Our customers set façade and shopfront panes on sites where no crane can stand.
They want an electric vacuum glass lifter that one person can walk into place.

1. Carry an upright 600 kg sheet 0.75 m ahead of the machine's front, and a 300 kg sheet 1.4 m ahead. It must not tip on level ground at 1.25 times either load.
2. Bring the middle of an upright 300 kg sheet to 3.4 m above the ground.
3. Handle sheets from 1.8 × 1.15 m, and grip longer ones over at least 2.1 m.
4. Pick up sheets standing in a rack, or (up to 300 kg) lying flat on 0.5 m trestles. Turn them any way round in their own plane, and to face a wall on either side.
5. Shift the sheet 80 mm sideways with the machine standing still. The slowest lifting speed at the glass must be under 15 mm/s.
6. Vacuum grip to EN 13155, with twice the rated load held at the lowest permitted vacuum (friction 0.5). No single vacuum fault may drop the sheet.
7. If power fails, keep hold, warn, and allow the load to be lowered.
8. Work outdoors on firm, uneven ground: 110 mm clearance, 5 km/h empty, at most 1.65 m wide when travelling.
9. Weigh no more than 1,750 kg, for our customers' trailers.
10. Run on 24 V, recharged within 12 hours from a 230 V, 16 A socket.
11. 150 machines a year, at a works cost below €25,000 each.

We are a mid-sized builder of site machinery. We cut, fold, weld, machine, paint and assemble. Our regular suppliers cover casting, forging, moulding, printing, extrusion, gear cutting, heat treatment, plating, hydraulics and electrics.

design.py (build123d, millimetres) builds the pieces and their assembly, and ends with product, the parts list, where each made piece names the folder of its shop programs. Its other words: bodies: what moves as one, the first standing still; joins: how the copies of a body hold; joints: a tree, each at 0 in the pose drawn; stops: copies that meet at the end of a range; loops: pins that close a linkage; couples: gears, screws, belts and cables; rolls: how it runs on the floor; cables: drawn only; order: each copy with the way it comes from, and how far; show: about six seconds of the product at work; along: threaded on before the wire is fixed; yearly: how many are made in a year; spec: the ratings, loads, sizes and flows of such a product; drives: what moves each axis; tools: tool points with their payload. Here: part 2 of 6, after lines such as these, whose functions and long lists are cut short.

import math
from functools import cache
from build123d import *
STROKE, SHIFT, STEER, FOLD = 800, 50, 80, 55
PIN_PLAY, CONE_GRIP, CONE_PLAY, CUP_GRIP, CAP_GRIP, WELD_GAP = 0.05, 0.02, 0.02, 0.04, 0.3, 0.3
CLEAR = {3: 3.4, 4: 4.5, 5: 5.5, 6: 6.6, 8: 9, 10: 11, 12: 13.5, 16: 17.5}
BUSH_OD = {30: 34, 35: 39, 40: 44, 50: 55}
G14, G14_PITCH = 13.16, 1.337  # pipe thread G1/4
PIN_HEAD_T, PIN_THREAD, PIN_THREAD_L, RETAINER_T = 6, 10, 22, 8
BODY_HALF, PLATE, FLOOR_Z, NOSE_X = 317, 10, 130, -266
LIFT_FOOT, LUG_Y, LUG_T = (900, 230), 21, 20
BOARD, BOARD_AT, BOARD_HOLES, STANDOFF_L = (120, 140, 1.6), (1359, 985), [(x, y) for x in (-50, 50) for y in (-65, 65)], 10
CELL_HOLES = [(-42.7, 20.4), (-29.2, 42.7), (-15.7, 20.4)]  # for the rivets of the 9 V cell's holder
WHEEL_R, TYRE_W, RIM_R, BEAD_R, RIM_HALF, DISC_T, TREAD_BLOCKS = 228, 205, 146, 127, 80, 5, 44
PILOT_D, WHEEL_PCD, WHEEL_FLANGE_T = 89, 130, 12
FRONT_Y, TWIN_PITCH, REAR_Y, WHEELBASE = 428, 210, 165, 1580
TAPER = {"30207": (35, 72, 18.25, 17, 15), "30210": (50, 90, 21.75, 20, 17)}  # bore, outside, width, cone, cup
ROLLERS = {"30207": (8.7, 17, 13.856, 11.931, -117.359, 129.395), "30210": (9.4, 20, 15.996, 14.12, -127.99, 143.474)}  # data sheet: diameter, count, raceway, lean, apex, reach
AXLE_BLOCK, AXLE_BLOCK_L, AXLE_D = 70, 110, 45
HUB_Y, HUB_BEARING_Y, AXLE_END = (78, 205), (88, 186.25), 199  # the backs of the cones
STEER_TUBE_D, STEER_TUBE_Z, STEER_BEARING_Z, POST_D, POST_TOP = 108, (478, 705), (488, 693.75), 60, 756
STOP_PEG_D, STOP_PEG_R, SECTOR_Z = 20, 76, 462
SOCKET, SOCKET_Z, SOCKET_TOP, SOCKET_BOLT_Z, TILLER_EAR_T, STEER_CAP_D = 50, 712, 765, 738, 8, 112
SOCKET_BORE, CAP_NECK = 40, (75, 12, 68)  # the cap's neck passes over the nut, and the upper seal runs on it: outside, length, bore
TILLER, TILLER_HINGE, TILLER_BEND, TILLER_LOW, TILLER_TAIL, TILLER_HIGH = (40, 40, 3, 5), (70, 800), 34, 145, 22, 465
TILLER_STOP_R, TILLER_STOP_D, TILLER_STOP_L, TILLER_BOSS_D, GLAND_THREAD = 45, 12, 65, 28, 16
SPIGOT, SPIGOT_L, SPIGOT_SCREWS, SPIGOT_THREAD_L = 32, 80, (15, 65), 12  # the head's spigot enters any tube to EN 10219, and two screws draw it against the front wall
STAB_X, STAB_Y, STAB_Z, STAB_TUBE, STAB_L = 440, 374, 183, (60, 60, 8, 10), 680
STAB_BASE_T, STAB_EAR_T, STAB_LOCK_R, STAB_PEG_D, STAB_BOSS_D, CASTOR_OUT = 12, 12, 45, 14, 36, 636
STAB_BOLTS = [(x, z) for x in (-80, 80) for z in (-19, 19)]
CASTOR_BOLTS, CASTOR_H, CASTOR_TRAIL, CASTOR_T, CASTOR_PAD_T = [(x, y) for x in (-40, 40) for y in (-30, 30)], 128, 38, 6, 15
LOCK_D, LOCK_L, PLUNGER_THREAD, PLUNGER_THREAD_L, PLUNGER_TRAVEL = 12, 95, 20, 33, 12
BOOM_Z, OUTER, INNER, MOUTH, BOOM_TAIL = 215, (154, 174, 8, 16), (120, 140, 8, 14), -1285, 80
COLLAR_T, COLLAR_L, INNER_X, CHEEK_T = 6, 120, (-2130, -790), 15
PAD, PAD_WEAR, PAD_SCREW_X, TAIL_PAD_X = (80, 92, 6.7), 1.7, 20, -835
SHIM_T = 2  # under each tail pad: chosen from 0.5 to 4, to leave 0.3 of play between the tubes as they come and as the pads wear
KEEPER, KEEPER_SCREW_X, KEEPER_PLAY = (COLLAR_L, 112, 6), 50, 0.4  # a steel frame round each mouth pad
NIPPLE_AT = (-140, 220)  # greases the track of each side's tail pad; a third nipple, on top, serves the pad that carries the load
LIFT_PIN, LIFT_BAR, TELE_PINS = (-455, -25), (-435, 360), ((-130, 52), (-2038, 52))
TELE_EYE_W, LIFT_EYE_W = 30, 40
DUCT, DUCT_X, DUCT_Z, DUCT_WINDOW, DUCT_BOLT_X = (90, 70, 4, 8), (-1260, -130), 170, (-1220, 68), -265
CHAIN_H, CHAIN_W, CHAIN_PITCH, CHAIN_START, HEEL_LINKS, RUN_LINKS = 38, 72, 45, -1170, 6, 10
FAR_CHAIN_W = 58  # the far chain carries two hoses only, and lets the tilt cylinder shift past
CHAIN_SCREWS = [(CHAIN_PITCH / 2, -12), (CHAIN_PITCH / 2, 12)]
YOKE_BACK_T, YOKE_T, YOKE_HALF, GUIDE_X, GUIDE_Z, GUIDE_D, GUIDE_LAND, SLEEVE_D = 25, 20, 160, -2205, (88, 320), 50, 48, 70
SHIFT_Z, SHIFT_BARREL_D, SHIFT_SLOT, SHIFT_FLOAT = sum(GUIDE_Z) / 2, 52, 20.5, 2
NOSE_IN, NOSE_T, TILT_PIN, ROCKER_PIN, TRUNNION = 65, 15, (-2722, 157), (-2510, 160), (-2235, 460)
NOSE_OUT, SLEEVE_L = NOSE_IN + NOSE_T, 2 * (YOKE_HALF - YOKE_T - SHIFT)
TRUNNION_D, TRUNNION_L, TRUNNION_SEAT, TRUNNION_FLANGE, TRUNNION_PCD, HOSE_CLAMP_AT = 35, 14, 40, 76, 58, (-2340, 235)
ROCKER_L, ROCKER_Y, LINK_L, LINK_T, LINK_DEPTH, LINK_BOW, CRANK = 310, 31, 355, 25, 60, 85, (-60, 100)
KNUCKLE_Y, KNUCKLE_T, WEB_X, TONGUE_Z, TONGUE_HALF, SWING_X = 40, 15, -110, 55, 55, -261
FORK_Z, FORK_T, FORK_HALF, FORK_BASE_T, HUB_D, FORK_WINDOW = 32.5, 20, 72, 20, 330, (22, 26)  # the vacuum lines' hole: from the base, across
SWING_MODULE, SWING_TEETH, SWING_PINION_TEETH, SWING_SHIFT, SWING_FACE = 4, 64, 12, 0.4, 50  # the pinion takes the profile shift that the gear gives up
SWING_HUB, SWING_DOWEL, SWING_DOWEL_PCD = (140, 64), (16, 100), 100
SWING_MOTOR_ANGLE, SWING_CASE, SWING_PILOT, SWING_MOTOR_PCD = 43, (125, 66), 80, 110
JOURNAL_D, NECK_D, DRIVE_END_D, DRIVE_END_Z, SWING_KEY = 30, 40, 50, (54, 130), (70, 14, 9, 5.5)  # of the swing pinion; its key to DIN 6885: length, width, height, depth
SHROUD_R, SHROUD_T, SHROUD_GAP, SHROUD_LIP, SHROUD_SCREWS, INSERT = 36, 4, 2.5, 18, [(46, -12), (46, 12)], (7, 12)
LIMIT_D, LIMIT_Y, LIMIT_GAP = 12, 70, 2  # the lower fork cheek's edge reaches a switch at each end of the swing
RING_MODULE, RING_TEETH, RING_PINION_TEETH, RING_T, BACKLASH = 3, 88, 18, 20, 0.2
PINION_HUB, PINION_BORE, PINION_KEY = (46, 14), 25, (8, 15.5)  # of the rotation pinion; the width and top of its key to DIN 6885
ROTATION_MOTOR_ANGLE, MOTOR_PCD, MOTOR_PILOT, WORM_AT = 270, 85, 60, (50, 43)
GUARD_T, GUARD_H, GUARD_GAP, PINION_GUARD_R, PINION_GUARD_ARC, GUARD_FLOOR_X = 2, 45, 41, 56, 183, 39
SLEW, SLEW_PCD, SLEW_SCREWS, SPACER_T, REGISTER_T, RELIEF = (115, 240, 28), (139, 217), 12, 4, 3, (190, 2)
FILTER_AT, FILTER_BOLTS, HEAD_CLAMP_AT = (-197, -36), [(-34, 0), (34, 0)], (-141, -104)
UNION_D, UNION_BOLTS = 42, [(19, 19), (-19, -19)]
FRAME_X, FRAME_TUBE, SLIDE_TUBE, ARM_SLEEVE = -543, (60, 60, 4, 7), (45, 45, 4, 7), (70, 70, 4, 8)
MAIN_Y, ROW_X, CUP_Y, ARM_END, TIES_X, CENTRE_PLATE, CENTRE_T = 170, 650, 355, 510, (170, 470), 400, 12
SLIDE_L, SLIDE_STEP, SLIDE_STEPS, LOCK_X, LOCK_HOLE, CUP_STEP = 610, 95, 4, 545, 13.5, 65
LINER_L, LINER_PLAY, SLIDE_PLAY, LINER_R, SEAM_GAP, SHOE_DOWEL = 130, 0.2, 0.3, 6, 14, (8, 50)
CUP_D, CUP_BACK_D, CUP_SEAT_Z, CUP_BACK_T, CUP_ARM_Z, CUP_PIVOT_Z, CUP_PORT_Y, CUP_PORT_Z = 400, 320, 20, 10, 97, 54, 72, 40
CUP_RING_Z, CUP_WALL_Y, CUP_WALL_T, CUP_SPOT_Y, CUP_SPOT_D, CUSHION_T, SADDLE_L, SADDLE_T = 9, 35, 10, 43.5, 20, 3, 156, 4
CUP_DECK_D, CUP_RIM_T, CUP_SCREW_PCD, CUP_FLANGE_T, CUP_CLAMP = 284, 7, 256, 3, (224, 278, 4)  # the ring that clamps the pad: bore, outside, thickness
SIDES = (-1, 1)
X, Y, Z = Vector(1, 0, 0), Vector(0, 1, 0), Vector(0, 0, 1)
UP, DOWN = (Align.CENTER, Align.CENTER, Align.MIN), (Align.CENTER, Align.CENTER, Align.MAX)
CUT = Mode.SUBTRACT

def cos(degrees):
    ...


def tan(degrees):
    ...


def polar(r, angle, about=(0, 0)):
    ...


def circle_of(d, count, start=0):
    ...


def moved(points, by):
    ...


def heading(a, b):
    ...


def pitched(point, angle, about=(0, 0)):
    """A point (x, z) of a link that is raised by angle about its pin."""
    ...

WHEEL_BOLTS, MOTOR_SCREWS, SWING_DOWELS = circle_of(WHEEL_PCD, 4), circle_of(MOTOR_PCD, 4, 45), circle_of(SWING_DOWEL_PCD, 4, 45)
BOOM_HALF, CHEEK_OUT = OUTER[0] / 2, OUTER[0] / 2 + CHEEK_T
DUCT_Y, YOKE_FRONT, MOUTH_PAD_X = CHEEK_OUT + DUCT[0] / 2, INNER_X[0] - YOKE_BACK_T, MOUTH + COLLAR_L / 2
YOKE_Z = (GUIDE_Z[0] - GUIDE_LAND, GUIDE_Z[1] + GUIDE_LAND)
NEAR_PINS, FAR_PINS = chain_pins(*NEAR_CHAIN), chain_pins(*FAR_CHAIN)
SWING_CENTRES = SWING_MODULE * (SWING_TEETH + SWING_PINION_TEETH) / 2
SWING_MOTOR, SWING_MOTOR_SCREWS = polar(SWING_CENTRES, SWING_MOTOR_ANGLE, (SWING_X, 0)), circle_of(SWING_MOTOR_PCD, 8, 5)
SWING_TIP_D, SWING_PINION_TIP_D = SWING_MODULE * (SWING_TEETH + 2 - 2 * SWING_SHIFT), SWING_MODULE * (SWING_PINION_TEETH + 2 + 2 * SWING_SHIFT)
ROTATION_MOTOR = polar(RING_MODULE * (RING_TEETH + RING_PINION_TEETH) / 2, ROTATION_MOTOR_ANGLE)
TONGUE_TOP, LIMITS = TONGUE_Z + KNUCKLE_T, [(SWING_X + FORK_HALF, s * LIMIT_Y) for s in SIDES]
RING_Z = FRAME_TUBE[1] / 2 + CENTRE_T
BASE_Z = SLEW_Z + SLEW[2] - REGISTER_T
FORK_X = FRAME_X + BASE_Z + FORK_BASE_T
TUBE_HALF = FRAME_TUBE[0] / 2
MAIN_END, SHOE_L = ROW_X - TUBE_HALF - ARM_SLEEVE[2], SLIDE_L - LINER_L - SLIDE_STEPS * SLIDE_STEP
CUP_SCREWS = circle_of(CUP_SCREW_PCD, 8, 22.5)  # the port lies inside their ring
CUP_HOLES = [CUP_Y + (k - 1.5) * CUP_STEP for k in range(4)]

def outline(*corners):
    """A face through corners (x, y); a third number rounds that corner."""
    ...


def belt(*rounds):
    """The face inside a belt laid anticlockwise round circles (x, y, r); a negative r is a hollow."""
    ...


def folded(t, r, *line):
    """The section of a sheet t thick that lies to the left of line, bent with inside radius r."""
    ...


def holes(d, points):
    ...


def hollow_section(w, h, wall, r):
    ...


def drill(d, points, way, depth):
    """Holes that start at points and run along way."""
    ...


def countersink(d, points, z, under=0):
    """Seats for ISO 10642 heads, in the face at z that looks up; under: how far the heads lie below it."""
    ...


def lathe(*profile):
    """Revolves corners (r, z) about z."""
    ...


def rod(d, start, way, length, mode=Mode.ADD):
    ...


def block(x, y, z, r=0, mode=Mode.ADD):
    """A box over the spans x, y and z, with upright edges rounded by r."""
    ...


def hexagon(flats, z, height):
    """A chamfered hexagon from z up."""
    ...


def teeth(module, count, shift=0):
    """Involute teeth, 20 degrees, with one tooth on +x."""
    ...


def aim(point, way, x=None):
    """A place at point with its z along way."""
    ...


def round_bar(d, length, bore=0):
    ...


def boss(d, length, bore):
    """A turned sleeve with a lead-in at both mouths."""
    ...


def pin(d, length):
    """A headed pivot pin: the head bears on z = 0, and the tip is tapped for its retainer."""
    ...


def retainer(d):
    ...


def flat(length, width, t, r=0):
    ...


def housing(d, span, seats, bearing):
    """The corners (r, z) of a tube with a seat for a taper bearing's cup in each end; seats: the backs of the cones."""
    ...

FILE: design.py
def make_relay_board():
    with BuildPart() as board:
        with BuildSketch():
            Rectangle(*BOARD[:2])
            holes(3.2, BOARD_HOLES)
            holes(2.3, CELL_HOLES)
        extrude(amount=BOARD[2])
    return board.part


# ======== Steering, wheels and tiller
def threaded_end(seat, back, thread, end):
    """Corners (r, z) from a bearing seat's end over a relief to the end of a lock nut's thread."""
    return [(seat / 2, back - 3), (seat / 2 - 1, back - 2), (thread / 2 - 1.2, back - 2), (thread / 2 - 1.2, back + 1), (thread / 2, back + 1), (thread / 2, end - 1.2), (thread / 2 - 1.2, end)]


POST_FOOT, POST_THREAD, POST_THREAD_END, AXLE_THREAD = WHEEL_R + AXLE_BLOCK / 2, 45, SOCKET_Z - 5, 30


def make_steering_post():
    """The lower cone is pressed on its short seat; the upper one slides, and the nut sets both."""
    (bore, _, _, cone, _), low, top = TAPER["30210"], STEER_BEARING_Z[0], (SOCKET_BORE - PIN_PLAY) / 2
    tight, easy = bore + CONE_GRIP, bore - CONE_PLAY
    with BuildPart() as post:
        lathe((0, POST_FOOT), (POST_D / 2 - 1, POST_FOOT), (POST_D / 2, POST_FOOT + 1), (POST_D / 2, low - 1), (POST_D / 2 - 1, low), (tight / 2, low), (tight / 2, low + cone), (easy / 2, low + cone + 2),
              *threaded_end(easy, STEER_BEARING_Z[1], POST_THREAD, POST_THREAD_END), (top, POST_THREAD_END), (top, POST_TOP - 1), (top - 1, POST_TOP), (0, POST_TOP))
        drill(12.2, [(0, -POST_D / 2, SOCKET_BOLT_Z)], Y, POST_D)
    return post.part


def make_steering_sector():
    edge = 180 - STEER - math.degrees(math.asin(STOP_PEG_D / 2 / STOP_PEG_R))
    with BuildPart() as plate:
        with BuildSketch():
            Circle(STOP_PEG_R + STOP_PEG_D / 2)
            add(outline((0, 0), polar(150, edge), (-150, 150), (-150, -150), polar(150, -edge)), mode=CUT)
            Circle(POST_D / 2 + 15)
            holes(POST_D + WELD_GAP, [(0, 0)])
        extrude(amount=PLATE)
    return plate.part


def make_axle_block():
    with BuildPart() as bar:
        Box(AXLE_BLOCK, AXLE_BLOCK, AXLE_BLOCK_L)
        Hole((AXLE_D + WELD_GAP) / 2)
    return bar.part


def make_rear_axle():
    seat = TAPER["30207"][0] - CONE_PLAY  # the cones stand still, and slide to be set
    half = [(AXLE_D / 2, HUB_BEARING_Y[0] - 1), (AXLE_D / 2 - 1, HUB_BEARING_Y[0]), (seat / 2, HUB_BEARING_Y[0]), *threaded_end(seat, HUB_BEARING_Y[1], AXLE_THREAD, AXLE_END), (0, AXLE_END)]
    with BuildPart() as axle:
        lathe(*half, *[(r, -z) for r, z in half[::-1]])
    return axle.part


def make_rear_hub():
    with BuildPart() as hub:
        lathe(*housing(PILOT_D, HUB_Y, HUB_BEARING_Y, "30207"))
    return hub.part


def make_hub_flange():
    with BuildPart() as plate:
        with BuildSketch():
            Circle(WHEEL_PCD / 2 + 20)
            holes(PILOT_D + WELD_GAP, [(0, 0)])
            holes(12, WHEEL_BOLTS)
        extrude(amount=WHEEL_FLANGE_T)
    return plate.part


TWIN_L, TWIN_BORE, CAP_SEAT = TWIN_PITCH + 10, PILOT_D - 20, 10


def make_twin_tube():
    seat, low = (TAPER["30207"][1] - CUP_GRIP) / 2, TWIN_L - CAP_SEAT
    with BuildPart() as tube:
        lathe((TWIN_BORE / 2, 0), (PILOT_D / 2, 0), (PILOT_D / 2, TWIN_L), (seat + 1, TWIN_L), (seat, TWIN_L - 1), (seat, low), (TWIN_BORE / 2, low))
    return tube.part


def make_twin_inner_flange():
    with BuildPart() as plate:
        with BuildSketch():
            Circle(WHEEL_PCD / 2 + 20)
            holes(PILOT_D + WELD_GAP, [(0, 0)])
            holes(CLEAR[12], WHEEL_BOLTS)
        extrude(amount=WHEEL_FLANGE_T)
    return plate.part


def make_twin_outer_flange():
    with BuildPart() as plate:
        with BuildSketch():
            Circle(WHEEL_PCD / 2 + 20)
            with PolarLocations(WHEEL_PCD / 2 + 8, 4, 45):
                SlotCenterToCenter(16, 26, mode=CUT)  # a socket reaches the inner wheel's bolts
            holes(PILOT_D + WELD_GAP, [(0, 0)])
            holes(12, WHEEL_BOLTS)
        extrude(amount=WHEEL_FLANGE_T)
    return plate.part


def make_tiller_socket():
    """Solid bar, reamed in line with the cap after welding."""
    with BuildPart() as bar:
        with BuildSketch(Plane.XY.offset(SOCKET_Z)):
            Rectangle(SOCKET, SOCKET)
            holes(SOCKET_BORE, [(0, 0)])
        extrude(amount=SOCKET_TOP - SOCKET_Z)
        drill(12.2, [(0, -SOCKET / 2, SOCKET_BOLT_Z)], Y, SOCKET)
    return bar.part


def make_steering_cap():
    r, neck, room, bore, under = STEER_CAP_D / 2, CAP_NECK[0] / 2, CAP_NECK[2] / 2, SOCKET_BORE / 2, POST_THREAD_END
    low = under - CAP_NECK[1]
    with BuildPart() as cap:
        lathe((room, low), (neck - 1, low), (neck, low + 2), (neck, under), (r, under), (r, SOCKET_Z - 1), (r - 1, SOCKET_Z), (bore, SOCKET_Z), (bore, under), (room, under))
    return cap.part


def make_tiller_ear():
    half, way = SOCKET / 2 - 6, [polar(TILLER_STOP_R, 90 - TILLER_BEND - FOLD * f, TILLER_HINGE) for f in (1, 0.5, 0)]
    with BuildPart() as plate:
        with BuildSketch():
            add(belt((-half, SOCKET_Z + 6, 0), (half, SOCKET_Z + 6, 0), (*polar(20, 90 - TILLER_BEND - FOLD / 2, TILLER_HINGE), TILLER_STOP_R), (-half, POST_TOP - 6, 0)))
            SlotArc(Edge.make_three_point_arc(*way), TILLER_STOP_D + 0.4, mode=CUT)  # its ends stop the tiller
            holes(16.3, [TILLER_HINGE])
            holes(12.2, [(0, SOCKET_BOLT_Z)])
        extrude(amount=TILLER_EAR_T)
    return plate.part


def make_tiller_knee():
    with BuildPart() as tube:
        with BuildSketch(Plane.XY.offset(-TILLER_TAIL)):
            hollow_section(*TILLER)
        extrude(amount=TILLER_TAIL + TILLER_LOW + TILLER[0])
        split(bisect_by=Plane((0, 0, TILLER_LOW), z_dir=(tan(TILLER_BEND / 2), 0, -1)))
        drill(TILLER_BOSS_D + WELD_GAP, [(0, -TILLER[1] / 2, 0)], Y, TILLER[1])
        drill(TILLER_STOP_D, [(0, -TILLER[1] / 2, TILLER_STOP_R)], Y, TILLER[1])
        drill(GLAND_THREAD, [(-TILLER[0] / 2, 0, TILLER_LOW / 2)], X, TILLER[2])  # the tiller head's cable leaves here
    return tube.part


def make_tiller_stem():
    with BuildPart() as tube:
        with BuildSketch(Plane.XY.offset(-TILLER[0])):
            hollow_section(*TILLER)
        extrude(amount=TILLER[0] + TILLER_HIGH)
        split(bisect_by=Plane((0, 0, 0), z_dir=(tan(TILLER_BEND / 2), 0, 1)))
        drill(CLEAR[8], [(-TILLER[0] / 2, 0, TILLER_HIGH - down) for down in SPIGOT_SCREWS], X, TILLER[2])  # opposite the tube's seam
    return tube.part


def make_tiller_boss():
    return boss(TILLER_BOSS_D, TILLER[1], 16.1)


# ======== Stabilisers: the hinge pin is the origin, and the arm runs toward -y
def make_stabiliser_base():
    with BuildPart() as plate:
        with BuildSketch():
            RectangleRounded(200, 2 * (STAB_Z - FLOOR_Z) + 6, 8)
            holes(CLEAR[12], STAB_BOLTS)
        extrude(amount=STAB_BASE_T)
    return plate.part


def make_stabiliser_ear():
    root, half = STAB_Y - BODY_HALF - STAB_BASE_T, STAB_LOCK_R + 19
    with BuildPart() as plate:
        with BuildSketch():
            add(outline((-half, root), (-half, -half, 30), (half, -half, 30), (half, root)))
            holes(25, [(0, 0)])
            holes(LOCK_D + 0.5, [polar(STAB_LOCK_R, a) for a in (0, 180, 270)])
        extrude(amount=STAB_EAR_T)
    return plate.part


def make_stabiliser_peg():
    return round_bar(STAB_PEG_D, STAB_TUBE[1] + 2)


def make_stabiliser_arm():
    half = STAB_TUBE[0] / 2
    with BuildPart() as tube:
        with BuildSketch(Plane.XZ.offset(-half)):
            hollow_section(*STAB_TUBE)
        extrude(amount=half + STAB_L)
        drill(STAB_BOSS_D + WELD_GAP, [(0, 0, -half)], Z, STAB_TUBE[1])
        drill(LOCK_D + 0.5, [(0, -STAB_LOCK_R, -half)], Z, STAB_TUBE[1])
    return tube.part


def make_stabiliser_boss():
    return boss(STAB_BOSS_D, STAB_TUBE[1], 25.1)


def make_stabiliser_tip():
    return flat(STAB_TUBE[0] - 4, STAB_TUBE[1] - 4, 4, 6)


def make_castor_pad():
    with BuildPart() as plate:
        with BuildSketch():
            RectangleRounded(104, 86, 8)
            holes(8, CASTOR_BOLTS)
        extrude(amount=CASTOR_PAD_T)
    return plate.part


def make_lock_pin():
    r = LOCK_D / 2
    with BuildPart() as body:
        lathe((0, -LOCK_L), (r - 2, -LOCK_L), (r, -LOCK_L + 4), (r, 0), (r + 5, 0), (r + 5, 14), (r + 3, 16), (0, 16))
    return body.part


STAB_PIN_L, TELE_PIN_L, KNUCKLE_PIN_L, LINK_PIN_L = STAB_TUBE[1] + 2 + 2 * STAB_EAR_T, TELE_EYE_W + 2 + 2 * CHEEK_T, 2 * (KNUCKLE_Y + KNUCKLE_T), 2 * (ROCKER_Y + KNUCKLE_T)


# ======== Pins and their retainers
def make_stabiliser_pin():
    return pin(25, STAB_PIN_L)


def make_pivot_pin():
    return pin(40, 2 * CHEEK_OUT)


def make_lift_foot_pin():
    return pin(40, 2 * (LUG_Y + LUG_T))


def make_telescope_foot_pin():
    return pin(25, 2 * CHEEK_OUT)


def make_telescope_rod_pin():
    return pin(25, TELE_PIN_L)


def make_tilt_pin():
    return pin(40, 2 * NOSE_OUT)


def make_rocker_pin():
    return pin(30, 2 * NOSE_OUT)


def make_crank_pin():
    return pin(30, KNUCKLE_PIN_L)


def make_link_pin():
    return pin(30, LINK_PIN_L)


def make_swing_pin():
    return pin(40, 2 * TONGUE_TOP)


def make_small_retainer():
    return retainer(42)


def make_large_retainer():
    return retainer(52)


def make_guide_retainer():
    return retainer(GUIDE_D + 10)


# ======== Outer boom
def pad_points(section, x, apart):
    """For the top, far, bottom and near face of a boom tube: the way out, and where a pad's two screws meet it."""
    ways = [(Z, section[1] / 2), (Y, section[0] / 2), (-Z, section[1] / 2), (-Y, section[0] / 2)]
    return [(way, [way * out + X * (x + s * apart) for s in SIDES]) for way, out in ways]


def make_outer_boom():
    with BuildPart() as tube:
        with BuildSketch(Plane.YZ.offset(MOUTH)):
            hollow_section(*OUTER)
        extrude(amount=BOOM_TAIL + OUTER[1] - MOUTH)
        split(bisect_by=Plane((BOOM_TAIL, 0, 0), z_dir=(-1, 0, -1)))
        for way, points in pad_points(OUTER, MOUTH_PAD_X, KEEPER_SCREW_X):
            drill(CLEAR[8], points, -way, OUTER[2])
        drill(5, [(NIPPLE_AT[0], -BOOM_HALF, NIPPLE_AT[1] - BOOM_Z)], Y, OUTER[0])
        drill(GREASE_NIPPLE_D, [(NIPPLE_AT[0], 0, OUTER[1] / 2)], -Z, OUTER[2])
    return tube.part


COLLAR = [side + 2 * COLLAR_T for side in OUTER[:2]]


def make_mouth_collar():
    """One of two angles, which close on the tube whatever its size and are welded at the other corners."""
    with BuildPart() as angle:
        with BuildSketch(Plane.YZ.offset(MOUTH)):
            add(folded(COLLAR_T, OUTER[3], (OUTER[0] / 2, COLLAR[1] / 2), (-COLLAR[0] / 2, COLLAR[1] / 2), (-COLLAR[0] / 2, -OUTER[1] / 2)))
        extrude(amount=COLLAR_L)
        for way, points in pad_points(COLLAR, MOUTH_PAD_X, KEEPER_SCREW_X)[::3]:
            drill(CLEAR[8], points, -way, COLLAR_T)
    return angle.part


def make_tail_plate():
    return flat(OUTER[0], 76, 6, 10)


def make_boom_cheek():
    tail = BOOM_TAIL + OUTER[1] / 2
    with BuildPart() as plate:
        with BuildSketch():
            add(outline((-172, 240, 20), (-172, -12, 40), (0, -128, 130), (125, -35, 50), (tail, 130, 10), (tail, 200, 10), (30, 240, 20)))
            holes(40, [(0, 0)])
            holes(25, [TELE_PINS[0]])
            holes(GREASE_NIPPLE_D, [NIPPLE_AT])
        extrude(amount=CHEEK_T)
    return plate.part


def make_lift_bracket():
    with BuildPart() as plate:
        with BuildSketch():
            add(belt((*LIFT_PIN, 45), (-400, 140, 15), (*LIFT_BAR, 36), (-585, 275, 15), (-585, 140, 15)))
            with Locations((-500, 245)):
                SlotOverall(120, 46, mode=CUT)
            holes(40, [LIFT_PIN])
            holes(30 + WELD_GAP, [LIFT_BAR])
        extrude(amount=CHEEK_T)
    return plate.part


def make_lifting_bar():
    return round_bar(30, 2 * CHEEK_OUT)


def make_lift_boss():
    return boss(60, BOOM_HALF - LIFT_EYE_W / 2 - 1, 40)


def make_telescope_boss():
    return boss(44, BOOM_HALF - TELE_EYE_W / 2 - 1, 25)


def make_hose_duct():
    x, d = DUCT_WINDOW
    with BuildPart() as tube:
        with BuildSketch(Plane.YZ.offset(DUCT_X[0])):
            hollow_section(*DUCT)
        extrude(amount=DUCT_X[1] - DUCT_X[0])
        drill(d, [(x, 0, DUCT[1] / 2)], -Z, DUCT[2])  # the hoses rise into the chain
        drill(4, [(*p, DUCT[1] / 2) for p in moved(CHAIN_SCREWS, (CHAIN_START, 0))], -Z, DUCT[2])
        drill(8, [(DUCT_BOLT_X, -DUCT[0] / 2, 0)], Y, DUCT[0])  # for the screw of the hoses' tie
    return tube.part


def make_duct_packer():
    return flat(60, 50, CHEEK_T)


def wear_pad(hole, t=PAD[2]):
    with BuildPart() as pad:
        Box(*PAD[:2], t, align=UP)
        drill(hole, [(s * PAD_SCREW_X, 0, 0) for s in SIDES], Z, t)
    return pad.part


def make_pad_shim():
    return wear_pad(CLEAR[6], SHIM_T)


def make_mouth_pad():
    """It is faced to the gap between the tubes as gauged, less 0.3 of play."""
    return flat(*PAD[:2], PAD[2] + SHIM_T)


def make_pad_keeper():
    """It is clamped inside the mouth, and takes the pad's drag on the whole of the pad's end."""
    with BuildPart() as keeper:
        with BuildSketch():
            RectangleRounded(*KEEPER[:2], 4)
            Rectangle(PAD[0] + KEEPER_PLAY, PAD[1] + KEEPER_PLAY, mode=CUT)
            holes(8, [(s * KEEPER_SCREW_X, 0) for s in SIDES])
        extrude(amount=KEEPER[2])
    return keeper.part


def make_tail_pad():
    with BuildPart() as pad:
        add(wear_pad(CLEAR[6]))
        countersink(6, [(s * PAD_SCREW_X, 0) for s in SIDES], PAD[2], PAD_WEAR)
    return pad.part


# ======== Inner boom and yoke
def make_inner_boom():
    with BuildPart() as tube:
        with BuildSketch(Plane.YZ.offset(INNER_X[0])):
            hollow_section(*INNER)
        extrude(amount=INNER_X[1] - INNER_X[0])
        for way, points in pad_points(INNER, TAIL_PAD_X, PAD_SCREW_X):
            drill(6, points, -way, INNER[2])
    return tube.part


def make_yoke_plate():
    with BuildPart() as plate:
        with BuildSketch():
            with Locations((0, SHIFT_Z)):
                RectangleRounded(2 * YOKE_HALF, YOKE_Z[1] - YOKE_Z[0], 3)
            holes(60, [(0, BOOM_Z)])
        extrude(amount=YOKE_BACK_T)
    return plate.part


def make_yoke_ear():
    guides = [(GUIDE_X, z) for z in GUIDE_Z]
    with BuildPart() as plate:
        with BuildSketch():
            add(belt((YOKE_FRONT, YOKE_Z[0], 0), (YOKE_FRONT, YOKE_Z[1], 0), (*guides[1], GUIDE_LAND), (*guides[0], GUIDE_LAND)))
            with Locations((GUIDE_X - GUIDE_LAND, SHIFT_Z)):
                SlotCenterToCenter(2 * GUIDE_LAND, SHIFT_SLOT, mode=CUT)  # the shift cylinder's rod slides in
                RegularPolygon(SHIFT_SLOT / 2 + 3, 4, mode=CUT)
            holes(GUIDE_D, guides)
        extrude(amount=YOKE_T)
    return plate.part


def make_telescope_lug():
    with BuildPart() as plate:
        with BuildSketch():
            add(belt((INNER_X[0], YOKE_Z[0], 0), (*TELE_PINS[1], 28), (INNER_X[0], 112, 0)))
            holes(25, [TELE_PINS[1]])
        extrude(amount=CHEEK_T)
    return plate.part


CHAIN_SEAT_T = 5


def chain_start(pins):
    """The underside of a chain's first link."""
    return Pos(pins[0][0], 0, pins[0][1] - CHAIN_H / 2)


def chain_end(pins):
    """The underside of a chain's last link, with x toward its end."""
    return Pos(pins[-2][0], 0, pins[-2][1]) * Rot(0, 180 - heading(pins[-2], pins[-1]), 180) * Pos(0, 0, -CHAIN_H / 2)


def make_near_chain_seat():
    slope, under = heading(*NEAR_PINS[-2:]) + 180, chain_end(NEAR_PINS).position
    length = (under.X - INNER_X[0]) / cos(slope)
    with BuildPart() as plate:
        with BuildSketch():
            add(outline((0, -CHAIN_W / 2, 5), (length, -CHAIN_W / 2), (length, CHAIN_W / 2), (0, CHAIN_W / 2, 5)))
            holes(4, CHAIN_SCREWS)
        extrude(amount=CHAIN_SEAT_T)
    return plate.part


def make_far_chain_seat():
    under = chain_end(FAR_PINS).position
    length, drop = under.X - INNER_X[0], under.Z - YOKE_Z[1] + 50
    with BuildPart() as bracket:
        with BuildSketch(Plane.XZ):
            add(folded(CHAIN_SEAT_T, CHAIN_SEAT_T, polar(drop, 270 + heading(*FAR_PINS[-2:]) - 180, (length, 0)), (length, 0), (0, 0)))
        extrude(amount=FAR_CHAIN_W / 2, both=True)
        drill(4, [(*p, 0) for p in CHAIN_SCREWS], -Z, CHAIN_SEAT_T)
    return bracket.part


def make_guide_rod():
    with BuildPart() as bar:
        Cylinder(GUIDE_D / 2 - PIN_PLAY / 2, 2 * YOKE_HALF)
        chamfer(bar.edges().filter_by(GeomType.CIRCLE), 1)
        for s in SIDES:
            drill(PIN_THREAD, [(0, 0, s * YOKE_HALF)], Z * -s, PIN_THREAD_L)
    return bar.part


# ======== Nose and tilt linkage
def make_nose_plate():
    with BuildPart() as plate:
        with BuildSketch():
            add(belt((*TILT_PIN, 50), (-2345, 25, -80), (GUIDE_X, GUIDE_Z[0], 46), (GUIDE_X, GUIDE_Z[1] + 90, 46), (*TRUNNION, 45)))
            holes(40, [TILT_PIN])
            holes(30, [ROCKER_PIN])
            holes(TRUNNION_SEAT, [TRUNNION])
            holes(SLEEVE_D + WELD_GAP, [(GUIDE_X, z) for z in GUIDE_Z])
            holes(SHIFT_BARREL_D + WELD_GAP, [(GUIDE_X, SHIFT_Z)])
            holes(8, moved(circle_of(TRUNNION_PCD, 4, 45), TRUNNION))
            holes(6, [HOSE_CLAMP_AT])
        extrude(amount=NOSE_T)
    return plate.part


def make_nose_floor():
    return flat(160, 2 * NOSE_IN, PLATE)


def make_guide_sleeve():
    """Like every bush and bearing seat, it is bored to size after welding."""
    return boss(SLEEVE_D, SLEEVE_L, BUSH_OD[GUIDE_D])


def make_trunnion_pin():
    r, seat, tip = (TRUNNION_D - PIN_PLAY) / 2, (TRUNNION_SEAT - PIN_PLAY) / 2, -NOSE_T - TRUNNION_L
    with BuildPart() as body:
        lathe((0, tip), (r - 1, tip), (r, tip + 1), (r, -NOSE_T - 1), (seat - 1, -NOSE_T - 1), (seat, -NOSE_T), (seat, 0), (TRUNNION_FLANGE / 2, 0), (TRUNNION_FLANGE / 2, 9), (TRUNNION_FLANGE / 2 - 1, 10), (0, 10))
        drill(CLEAR[8], [(*p, 0) for p in circle_of(TRUNNION_PCD, 4, 45)], Z, 10)
    return body.part


def make_rocker_arm():
    with BuildPart() as plate:
        with BuildSketch():
            add(belt((0, 0, 38), (ROCKER_L, 0, 28)))
            holes(50 + WELD_GAP, [(0, 0)])
            holes(30, [(ROCKER_L, 0)])
        extrude(amount=KNUCKLE_T)
    return plate.part


def make_rocker_hub():
    return boss(50, 2 * NOSE_IN - 2, BUSH_OD[30])


def make_curved_link():
    with BuildPart() as plate:
        with BuildSketch():
            SlotArc(Edge.make_three_point_arc((0, 0), (LINK_L / 2, LINK_BOW), (LINK_L, 0)), LINK_DEPTH)
            holes(BUSH_OD[30], [(0, 0), (LINK_L, 0)])
        extrude(amount=LINK_T)
    return plate.part


# ======== Knuckle and fork
def make_knuckle_cheek():
    with BuildPart() as plate:
        with BuildSketch():
            add(outline((WEB_X, -TONGUE_TOP), (-235, -TONGUE_TOP), (-200, -95, 20), (25, -95, 25), (52, 0, 80), (-28, 137, 35), (-96, 137, 35), (-106, TONGUE_TOP), (WEB_X, TONGUE_TOP)))
            holes(64 + WELD_GAP, [(0, 0)])
            holes(30, [CRANK])
        extrude(amount=KNUCKLE_T)
    return plate.part


def make_knuckle_web():
    return flat(2 * TONGUE_HALF, 2 * TONGUE_TOP, KNUCKLE_T)


def make_tilt_boss():
    return boss(64, 2 * NOSE_IN - 2, BUSH_OD[40])


def make_crank_boss():
    return boss(48, KNUCKLE_Y - LINK_T / 2 - 0.5, 30)


SHROUD_FEET = [pitched(point, -SWING_MOTOR_ANGLE, SWING_MOTOR) for point in SHROUD_SCREWS]


def make_lower_tongue():
    root = WEB_X - KNUCKLE_T
    with BuildPart() as plate:
        with BuildSketch():
            add(belt((root, -TONGUE_HALF, 0), (root, TONGUE_HALF, 0), *[(*foot, 10) for foot in SHROUD_FEET], (*SWING_MOTOR, SHROUD_R), (SWING_X, 0, TONGUE_HALF), (*LIMITS[0], 15)))
            holes(40, [(SWING_X, 0)])
            holes(BUSH_OD[JOURNAL_D], [SWING_MOTOR])
            holes(LIMIT_D, LIMITS)
            holes(CLEAR[6], SHROUD_FEET)
        extrude(amount=KNUCKLE_T)
    return plate.part


def make_upper_tongue():
    root = WEB_X - KNUCKLE_T
    with BuildPart() as plate:
        with BuildSketch():
            add(belt((*HEAD_CLAMP_AT, root - HEAD_CLAMP_AT[0]), (root, TONGUE_HALF, 0), (*SWING_MOTOR, SWING_CASE[0] / 2 - 10), (SWING_X, 0, TONGUE_HALF)))
            with Locations(SWING_MOTOR):
                Circle(SWING_CASE[0] / 2 + 2)
            Rectangle(-2 * root, 2 * TONGUE_HALF, mode=CUT)
            holes(40, [(SWING_X, 0)])
            holes(SWING_PILOT, [SWING_MOTOR])
            holes(8, moved(SWING_MOTOR_SCREWS, SWING_MOTOR))
            holes(6, [HEAD_CLAMP_AT, *moved(FILTER_BOLTS, FILTER_AT)])
        extrude(amount=KNUCKLE_T)
    return plate.part


def make_pinion_shroud():
    """It shuts the swing pinion and its nip in; the pinion's axis is the origin, and the gear lies toward -x."""
    gear, room, (foot_x, foot_y) = (-SWING_CENTRES, 0), SWING_FACE / 2 + SHROUD_GAP, SHROUD_SCREWS[1]
    with BuildPart() as shroud:
        with BuildSketch():
            add(belt((-2 * SHROUD_R, SHROUD_R, 0), (-2 * SHROUD_R, -SHROUD_R, 0), (0, 0, SHROUD_R)))
            holes(SWING_TIP_D + 2 * (SHROUD_GAP - SHROUD_LIP), [gear])
        extrude(amount=room + SHROUD_T, both=True)
        block((SHROUD_R - 12, foot_x + 8), (-foot_y - 8, foot_y + 8), (-TONGUE_Z, -room), 8)
        drill(SWING_TIP_D + 2 * SHROUD_GAP, [(*gear, -room)], Z, 2 * room)
        drill(SWING_PINION_TIP_D + 2 * SHROUD_GAP, [(0, 0, -room)], Z, 2 * room)
        drill(SWING_PINION_TIP_D + 1, [(0, 0, room)], Z, SHROUD_T)
        drill(NECK_D + 2, [(0, 0, -room)], -Z, SHROUD_T)
        drill(INSERT[0], [(*p, -TONGUE_Z) for p in SHROUD_SCREWS], Z, INSERT[1] + 2)
    return shroud.part


def make_lower_fork_cheek():
    with BuildPart() as plate:
        with BuildSketch():
            add(belt((FORK_X - SWING_X, FORK_HALF, 0), (FORK_X - SWING_X, -FORK_HALF, 0), (0, 0, FORK_HALF)))
            holes(BUSH_OD[40], [(0, 0)])
            holes(SWING_DOWEL[0], SWING_DOWELS)
        extrude(amount=FORK_T)
    return plate.part


def make_upper_fork_cheek():
    with BuildPart() as plate:
        add(make_lower_fork_cheek())
        drill(FORK_WINDOW[1], [(FORK_X - SWING_X + FORK_WINDOW[0], 0, 0)], Z, FORK_T)
    return plate.part


def make_fork_base():
    """The bearing's register and the pilots of motor and union are cut in one set-up, after welding."""
    with BuildPart() as plate:
        with BuildSketch():
            Circle(HUB_D / 2)
            with Locations(ROTATION_MOTOR):
                Circle(PINION_GUARD_R)
            holes(UNION_D + PIN_PLAY, [(0, 0)])
            holes(5, UNION_BOLTS)
            holes(8, circle_of(SLEW_PCD[1], SLEW_SCREWS))
            holes(MOTOR_PILOT, [ROTATION_MOTOR])
            holes(CLEAR[8], moved(MOTOR_SCREWS, ROTATION_MOTOR))
        extrude(amount=FORK_BASE_T)
        drill(SLEW[1] + PIN_PLAY, [(0, 0, 0)], Z, REGISTER_T)
        drill(RELIEF[0], [(0, 0, REGISTER_T)], Z, RELIEF[1])
        with Locations(*[aim((*p, 0), -Z) for p in moved(MOTOR_SCREWS, ROTATION_MOTOR)]):
            countersink(8, [(0, 0)], 0)
    return plate.part

def guard_band(r, arc):
    with BuildPart() as band:
        with BuildSketch(Plane.XZ):
            with Locations((r - GUARD_T / 2, GUARD_H / 2)):
                Rectangle(GUARD_T, GUARD_H)
        revolve(axis=Axis.Z, revolution_arc=arc)
    return band.part


def make_gear_guard():
    return guard_band(HUB_D / 2, 360 - GUARD_GAP)


KEY_HOLE_D, KEY_HOLE_Z = 9, RING_Z + RING_T - 1 + PINION_HUB[1] / 2 - BASE_Z + GUARD_H


def make_pinion_guard():
    with BuildPart() as band:
        add(guard_band(PINION_GUARD_R, PINION_GUARD_ARC))
        drill(KEY_HOLE_D, [(0, 0, KEY_HOLE_Z)], (*polar(1, PINION_GUARD_ARC / 2), 0), PINION_GUARD_R + 1)  # a key reaches the pinion's set screw
    return band.part


def make_guard_floor():
    """It shuts the pinion guard where that stands out over the centre plate's edge."""
    with BuildPart() as plate:
        with BuildSketch():
            Circle(PINION_GUARD_R - GUARD_T)
            split(bisect_by=Plane.YZ.offset(GUARD_FLOOR_X))
        extrude(amount=GUARD_T)
    return plate.part


def make_bearing_spacer():
    r = (SLEW[0] - PIN_PLAY) / 2
    with BuildPart() as ring:
        lathe((45, -5), (r - 1, -5), (r, -4), (r, 0), (82, 0), (82, SPACER_T), (r, SPACER_T), (r, SPACER_T + 4), (r - 1, SPACER_T + 5), (45, SPACER_T + 5))
        drill(CLEAR[8], [(*p, 0) for p in circle_of(SLEW_PCD[0], SLEW_SCREWS)], Z, SPACER_T)
    return ring.part


def make_swing_gear():
    """The ends of the fork's bushes centre it."""
    with BuildPart() as gear:
        extrude(teeth(SWING_MODULE, SWING_TEETH, -SWING_SHIFT), SWING_FACE / 2, dir=Z, both=True)
        Cylinder(SWING_HUB[0] / 2, SWING_HUB[1])
        Hole((BUSH_OD[40] + PIN_PLAY) / 2)
        with Locations(*SWING_DOWELS):
            Hole(SWING_DOWEL[0] / 2)
        with PolarLocations(90, 6):
            Hole(18)
    return gear.part


BUSH_FLANGE_T = 2
SWING_KEY_AT = aim((DRIVE_END_D / 2 - SWING_KEY[3], 0, sum(DRIVE_END_Z) / 2), X, Z)


def make_swing_pinion():
    """Cut on its shaft, which runs in the lower tongue and is keyed into the gearbox."""
    journal, neck, end = (JOURNAL_D - PIN_PLAY) / 2, NECK_D / 2, (DRIVE_END_D - PIN_PLAY) / 2
    shoulder, (low, top) = BUSH_FLANGE_T - TONGUE_Z, DRIVE_END_Z
    with BuildPart() as shaft:
        lathe((0, -TONGUE_TOP), (journal - 1, -TONGUE_TOP), (journal, 1 - TONGUE_TOP), (journal, shoulder), (neck, shoulder), (neck, low), (end, low), (end, top - 1), (end - 1, top), (0, top))
        extrude(teeth(SWING_MODULE, SWING_PINION_TEETH, SWING_SHIFT), SWING_FACE / 2 + 1, dir=Z, both=True)
        with BuildSketch(SWING_KEY_AT):
            SlotOverall(*SWING_KEY[:2])
        extrude(amount=SWING_KEY[2], mode=CUT)
    return shaft.part


def make_ring_gear():
    with BuildPart() as gear:
        with BuildSketch():
            add(teeth(RING_MODULE, RING_TEETH))
            holes(SLEW[0], [(0, 0)])
            holes(CLEAR[8], circle_of(SLEW_PCD[0], SLEW_SCREWS))
        extrude(amount=RING_T)
    return gear.part


PINION_FACE = RING_T - 2


def make_rotation_pinion():
    (d, hub), (key, key_top) = PINION_HUB, PINION_KEY
    with BuildPart() as gear:
        extrude(teeth(RING_MODULE, RING_PINION_TEETH), PINION_FACE, dir=Z)
        rod(d, (0, 0, PINION_FACE), Z, hub)
        drill(6, [(d / 2, 0, PINION_FACE + hub / 2)], -X, d / 2)
        Hole(PINION_BORE / 2)
        block((0, key_top + 0.3), (-key / 2, key / 2), (0, PINION_FACE + hub), mode=CUT)
    return gear.part


# ======== Cup frame
def frame_tube(section, start, end, bores=()):
    """A tube along x; bores: diameter, x and the way of a hole right through."""
    with BuildPart() as tube:
        with BuildSketch(Plane.YZ.offset(start)):
            hollow_section(*section)
        extrude(amount=end - start)
        for d, x, way in bores:
            drill(d, [X * x - way * section[0]], way, 2 * section[0])
    return tube.part


def make_main_tube():
    with BuildPart() as tube:
        add(frame_tube(FRAME_TUBE, -MAIN_END, MAIN_END))
        drill(PLUNGER_THREAD + 1, [(s * LOCK_X, 0, TUBE_HALF) for s in SIDES], -Z, FRAME_TUBE[2])
    return tube.part


def make_cross_tie():
    return frame_tube(FRAME_TUBE, TUBE_HALF - MAIN_Y, MAIN_Y - TUBE_HALF)


def make_middle_arm():
    return frame_tube(FRAME_TUBE, MAIN_Y + TUBE_HALF, ARM_END, [(CLEAR[10], x, Y) for x in CUP_HOLES])


def make_end_arm():
    return frame_tube(FRAME_TUBE, -ARM_END, ARM_END, [(CLEAR[10], s * x, Y) for x in CUP_HOLES for s in SIDES])


def make_arm_sleeve():
    return frame_tube(ARM_SLEEVE, -42, 42)


LOCK_HOLES, SHOE_X = [LOCK_X - k * SLIDE_STEP for k in range(SLIDE_STEPS + 1)], MAIN_END - SLIDE_L + SHOE_L / 2


def make_slide_tube():
    with BuildPart() as tube:
        add(frame_tube(SLIDE_TUBE, MAIN_END - SLIDE_L, MAIN_END, [(SHOE_DOWEL[0], SHOE_X, Y), *[(LOCK_HOLE, x, Z) for x in LOCK_HOLES]]))
        with Locations(*[(x, 0, SLIDE_TUBE[1] / 2) for x in LOCK_HOLES]):
            Cone(LOCK_HOLE / 2, LOCK_HOLE / 2 + 1, 1, align=DOWN, mode=CUT)  # leads the plunger in
    return tube.part


def slide_bush(length):
    """A split plastic sleeve along x, between a main tube and a slide tube. It springs to the bore, the gap takes the bead of the main tube's seam,
    and its corners suit every radius of EN 10219. It is sintered with a wall of 2 to 4, chosen for each lot of tubes as gauged after coating."""
    outside, inside = FRAME_TUBE[0] - 2 * (FRAME_TUBE[2] + LINER_PLAY), SLIDE_TUBE[0] + 2 * SLIDE_PLAY
    with BuildPart() as sleeve:
        with BuildSketch(Plane.YZ):
            RectangleRounded(outside, outside, LINER_R)
            RectangleRounded(inside, inside, SLIDE_TUBE[3], mode=CUT)
        extrude(amount=length / 2, both=True)
        chamfer(sleeve.faces().filter_by(Axis.X).edges(), 0.6)
        Box(length, SEAM_GAP, TUBE_HALF, align=DOWN, mode=CUT)
    return sleeve.part


def make_tube_liner():
    """It lies in a main tube's mouth, where the plunger's body pins it."""
    with BuildPart() as liner:
        add(slide_bush(LINER_L))
        drill(PLUNGER_THREAD + 2 * LINER_PLAY, [(LOCK_X - MAIN_END + LINER_L / 2, 0, 0)], Z, TUBE_HALF)
    return liner.part


def make_slide_shoe():
    """It carries a slide tube's tail, and meets the liner at the last lock hole."""
    with BuildPart() as shoe:
        add(slide_bush(SHOE_L))
        drill(SHOE_DOWEL[0] + 0.4, [(0, -TUBE_HALF, 0)], Y, 2 * TUBE_HALF)
    return shoe.part


PLUNGER_PAD_T = PLUNGER_THREAD_L + SLIDE_TUBE[1] / 2 + 0.5 - TUBE_HALF


def make_plunger_pad():
    with BuildPart() as pad:
        Box(40, 40, PLUNGER_PAD_T, align=UP)
        Hole(PLUNGER_THREAD / 2)
    return pad.part


def make_centre_plate():
    """It is faced after welding; the union's spindle finds its own place in the middle hole."""
    with BuildPart() as plate:
        with BuildSketch():
            RectangleRounded(CENTRE_PLATE - 14, CENTRE_PLATE - 14, 6)
            holes(AXLE_THREAD + 2, [(0, 0)])
            holes(CLEAR[8], circle_of(SLEW_PCD[0], SLEW_SCREWS))
        extrude(amount=CENTRE_T)
    return plate.part


# ======== Suction cups: the lip lies on z = 0, the arm runs along x
CUP_TOP = CUP_SEAT_Z + CUP_BACK_T
SADDLE_Z, SADDLE_HALF = CUP_TOP + CUSHION_T, TUBE_HALF + 0.5 + SADDLE_T


CUP_CLAMP_TOP, CUP_SCREW_UNDER = CUP_SEAT_Z - CUP_FLANGE_T, 1


def make_cup_pad():
    r, back, bore, recess = CUP_D / 2, CUP_BACK_D / 2, CUP_CLAMP[0] / 2, CUP_CLAMP[1] / 2 + 1
    with BuildPart() as pad:
        lathe((r - 4, 0), (r, 0), (r, 3), (back + 8, CUP_SEAT_Z + 6, 6), (back + 0.5, CUP_SEAT_Z + 6), (back + 0.5, CUP_SEAT_Z), (bore, CUP_SEAT_Z),
              (bore, CUP_CLAMP_TOP), (recess, CUP_CLAMP_TOP), (recess, CUP_RING_Z), (back, CUP_RING_Z, 4), (back + 6, 14, 4))
        with Locations((0, 0, CUP_RING_Z)):
            with PolarLocations(back - 10, 6):
                Box(40, 6, 6, mode=CUT)  # the air of the lip's rim leaves through these when the ring bears on the glass
        drill(CLEAR[6], [(*p, CUP_CLAMP_TOP) for p in CUP_SCREWS], Z, CUP_FLANGE_T)
    return pad.part


def make_cup_ring():
    bore, outside, t = CUP_CLAMP
    with BuildPart() as ring:
        with BuildSketch():
            Circle(outside / 2)
            holes(bore, [(0, 0)])
            holes(6, CUP_SCREWS)
        extrude(amount=t)
    return ring.part


def cup_casting():
    """The ribbed back, as it leaves the die."""
    r, deck_r, rim, top, middle = CUP_BACK_D / 2, CUP_DECK_D / 2, CUP_SEAT_Z + CUP_RIM_T, CUP_PIVOT_Z + 13, CUP_WALL_Y + CUP_WALL_T / 2
    with BuildPart() as back:
        lathe((0, CUP_SEAT_Z), (r, CUP_SEAT_Z), (r - CUP_RIM_T / 20, rim, 2), (deck_r + 2, rim), (deck_r, CUP_TOP), (0, CUP_TOP))
        for s in SIDES:
            with BuildSketch(Plane.XY.offset(CUP_TOP)):
                with Locations((0, s * middle)):
                    SlotOverall(SADDLE_L, CUP_WALL_T)
            extrude(amount=top - CUP_TOP, taper=2)
            for x in (-25, 25):
                for z, length, width in ((CUP_TOP, 26, 10), (top - 3, 10, 7)):  # a sloping rib
                    with BuildSketch(Plane.XY.offset(z)):
                        with Locations((x, s * (middle + length / 2 - 2))):
                            SlotOverall(length, width, rotation=90)
                loft(ruled=True)
        with Locations((0, CUP_PORT_Y, CUP_TOP)):
            Cone(14, 13, CUP_PORT_Z - CUP_TOP, align=UP)
        deck = max((face for face in back.faces().filter_by(Plane.XY) if abs(face.center().Z - CUP_TOP) < 0.01), key=lambda face: face.area)
        fillet([edge for wire in deck.inner_wires() for edge in wire.edges()], 2)
    return back.part


def make_cup_back():
    with BuildPart() as back:
        add(cup_casting())
        drill(G14, [(0, CUP_PORT_Y, CUP_SEAT_Z)], Z, CUP_PORT_Z)
        drill(CLEAR[6], [(*p, CUP_SEAT_Z) for p in CUP_SCREWS], Z, CUP_BACK_T)
        countersink(6, CUP_SCREWS, CUP_TOP, CUP_SCREW_UNDER)
        drill(10.2, [(0, -CUP_WALL_Y - CUP_WALL_T, CUP_PIVOT_Z)], Y, 2 * (CUP_WALL_Y + CUP_WALL_T))
        for s in SIDES:
            drill(CUP_SPOT_D, [(0, s * CUP_SPOT_Y, CUP_PIVOT_Z)], Y * s, 3)
    return back.part


def make_cup_cushion():
    return flat(SADDLE_L - 10, 2 * TUBE_HALF - 8, CUSHION_T, 5)


def make_cup_saddle():
    top = CUP_ARM_Z + 22
    with BuildPart() as saddle:
        with BuildSketch(Plane.YZ):
            add(folded(SADDLE_T, SADDLE_T, (-SADDLE_HALF, top), (-SADDLE_HALF, SADDLE_Z), (SADDLE_HALF, SADDLE_Z), (SADDLE_HALF, top)))
        extrude(amount=SADDLE_L / 2, both=True)
        with BuildSketch(Plane.XZ):
            add(outline((-SADDLE_L / 2, 0), (SADDLE_L / 2, 0), (SADDLE_L / 2, CUP_PIVOT_Z + 15, 10), (52, top, 10), (-52, top, 10), (-SADDLE_L / 2, CUP_PIVOT_Z + 15, 10)))
            holes(CLEAR[10], [(s * CUP_STEP / 2, CUP_ARM_Z) for s in SIDES])
            holes(10.2, [(0, CUP_PIVOT_Z)])
        extrude(amount=SADDLE_HALF, both=True, mode=Mode.INTERSECT)
    return saddle.part


# ======== Standard parts: a screw bears on z = 0 with its shank toward -z; nuts, washers and bushes stand on z = 0
HEXAGON = {8: (13, 5.3, 6.8), 10: (16, 6.4, 8.4), 12: (18, 7.5, 10.8), 16: (24, 10, 14.8), 20: (30, 12.5, 18)}  # flats, bolt head, nut
CAP_HEAD, SOCKET_KEY = {3: 5.5, 5: 8.5, 6: 10, 8: 13}, {3: 2, 4: 2.5, 5: 3, 6: 4, 8: 5, 10: 6}


def shank(d, length):
    lead = min(0.6, 0.12 * d)
    return [(0, -length), (d / 2 - lead, -length), (d / 2, lead - length)]


def key_socket(d, top, depth):
    with BuildSketch(Plane.XY.offset(top), mode=Mode.PRIVATE) as key:
        RegularPolygon(SOCKET_KEY[d] / 2, 6, major_radius=False)
    extrude(key.sketch, -depth, mode=CUT)


@cache
def hex_bolt(d, length):
    with BuildPart() as bolt:
        lathe(*shank(d, length), (d / 2, 0), (0, 0))
        hexagon(HEXAGON[d][0], 0, HEXAGON[d][1])
    return bolt.part


@cache
def cap_screw(d, length):
    with BuildPart() as screw:
        lathe(*shank(d, length), (d / 2, 0), (CAP_HEAD[d] / 2, 0), (CAP_HEAD[d] / 2, 0.9 * d), (CAP_HEAD[d] / 2 - 0.1 * d, d), (0, d))
        key_socket(d, d, 0.55 * d)
    return screw.part


@cache
def button_screw(d, length):
    r = {4: 3.8, 6: 5.25, 8: 7}[d]
    with BuildPart() as screw:
        lathe(*shank(d, length), (d / 2, 0), (r, 0), (r, 0.1 * d), (0.6 * r, 0.55 * d, 0.5 * d), (0, 0.55 * d))
        key_socket(d, 0.55 * d, 0.35 * d)
    return screw.part


@cache
def sunk_screw(d, length):
    with BuildPart() as screw:
        lathe(*shank(d, length), (d / 2, -0.62 * d), (1.12 * d, 0), (0, 0))
        key_socket(d, 0, 0.44 * d)
    return screw.part


def set_screw(d, length):
    with BuildPart() as screw:
        lathe(*shank(d, length), (d / 2, 0), (0, 0))
        key_socket(5, 0, 3)
    return screw.part


@cache
def nut(d, nylon=False):
    flats, _, height = HEXAGON[d]
    with BuildPart() as body:
        hexagon(flats, 0, height)
        if nylon:
            with Locations((0, 0, height)):
                Cone(0.47 * flats, 0.4 * flats, max(0.3 * d, 1.6), align=UP)
        Hole(d / 2)
    return body.part


def bearing_nut(d, outside, height):
    """Slotted lock nut, DIN 981."""
    with BuildPart() as ring:
        lathe((d / 2, 0), (outside / 2 - 4, 0), (outside / 2, 2), (outside / 2, height), (d / 2, height))
        with PolarLocations(outside / 2, 4):
            Box(5, 6, 2 * height, mode=CUT)
    return ring.part


@cache
def bush(d, length):
    with BuildPart() as sleeve:
        lathe((d / 2, 0), (BUSH_OD[d] / 2 - 0.4, 0), (BUSH_OD[d] / 2, 1), (BUSH_OD[d] / 2, length - 1), (BUSH_OD[d] / 2 - 0.4, length), (d / 2, length))
    return sleeve.part


def flanged_bush(d, length, flange):
    r, low = BUSH_OD[d] / 2, BUSH_FLANGE_T - length
    with BuildPart() as sleeve:
        lathe((d / 2, low), (r - 0.36, low), (r, low + 1), (r, 0), (flange / 2, 0), (flange / 2, BUSH_FLANGE_T), (d / 2, BUSH_FLANGE_T, 1.8))
    return sleeve.part


def bearing_cup(name):
    """The outer ring of a taper roller bearing, with its back on z = 0."""
    (_, outside, _, _, cup), (_, _, raceway, _, apex, _) = TAPER[name], ROLLERS[name]
    with BuildPart() as ring:
        lathe((0.04 - apex * tan(raceway), 0), (outside / 2, 0, 1.5), (outside / 2, cup), (0.04 + (cup - apex) * tan(raceway), cup))
    return ring.part


def bearing_cone(name):
    """The inner ring with its rollers and cage."""
    (bore, outside, width, cone, _), (roller, count, raceway, lean, apex, reach) = TAPER[name], ROLLERS[name]
    low, high, length, taper = width - 0.87 * cone, width - 0.19 * cone, 0.68 * cone, raceway - lean
    r_low, r_high = ((z - apex) * tan(lean - taper) + 0.05 for z in (low, high))
    cage, flare, sheet = (bore + outside) / 4 + 0.2 * roller, 0.41 * cone * tan(lean), 0.12 * roller
    with BuildPart() as ring:
        with Locations((0, 0, (low + high) / 2)):
            Cone(cage - flare, cage + flare, 0.82 * cone)
            Cone(cage - flare - sheet, cage + flare - sheet, 0.82 * cone, mode=CUT)
        with Locations(*[Rot(0, 0, 360 * k / count) * Pos(0, 0, apex) * Rot(0, lean, 0) * Pos(0, 0, reach) for k in range(count)]):
            Cone((reach - length / 2) * tan(taper), (reach + length / 2) * tan(taper), length)
        lathe((bore / 2, width - cone), (r_low + sheet, width - cone), (r_low + sheet, low), (r_low, low), (r_high, high), (r_high + 0.35 * roller, high), (r_high + 0.35 * roller, width), (bore / 2, width, 1.5))
    return ring.part


def shaft_seal(d, outside):
    with BuildPart() as seal:
        lathe((d / 2 + 2, 0), (outside / 2, 0), (outside / 2, 8), (outside / 2 - 2, 8), (outside / 2 - 2, 2), (d / 2 + 4, 2), (d / 2 + 3, 7), (d / 2, 7), (d / 2, 5))
    return seal.part


DISC_SPRING_T, DISC_SPRING_H = 1.75, 2


def make_disc_spring():
    """DIN 2093 A 31.5, as pressed."""
    with BuildPart() as disc:
        lathe((15.75, 0), (15.75, DISC_SPRING_T), (8.15, DISC_SPRING_H), (8.15, DISC_SPRING_H - DISC_SPRING_T))
    return disc.part


def make_friction_washer():
    return round_bar(40, (SOCKET - TILLER[1]) / 2, 16.5)


def dowel(d, length):
    with BuildPart() as body:
        Cylinder(d / 2, length, align=UP)
        chamfer(body.edges().filter_by(GeomType.CIRCLE), d / 10)
    return body.part


def make_swing_key():
    with BuildPart() as key:
        with BuildSketch():
            SlotOverall(*SWING_KEY[:2])
        extrude(amount=SWING_KEY[2])
    return key.part


def make_screw_plug():
    """DIN 908, G1/4."""
    with BuildPart() as plug:
        lathe(*shank(G14, 12), (G14 / 2, 0), (9, 0), (9, 3), (0, 3))
        key_socket(10, 3, 7)
    return plug.part


GREASE_NIPPLE_D = 6  # thread, major diameter
GREASE_NIPPLE_DEEP = 5.5  # length of the thread
GREASE_NIPPLE_AF = 7  # hexagon, across flats
GREASE_NIPPLE_BODY = 3  # height of the hexagon
GREASE_NIPPLE_ANGLE = 0  # the head's lean from the thread's axis
GREASE_NIPPLE_Z = 3  # height at which the head's axis leaves the thread's
GREASE_NIPPLE_OUT = 0  # along the head's axis to its foot
GREASE_NIPPLE_HEAD = 6.5  # diameter of the head's bead, which the coupler grips
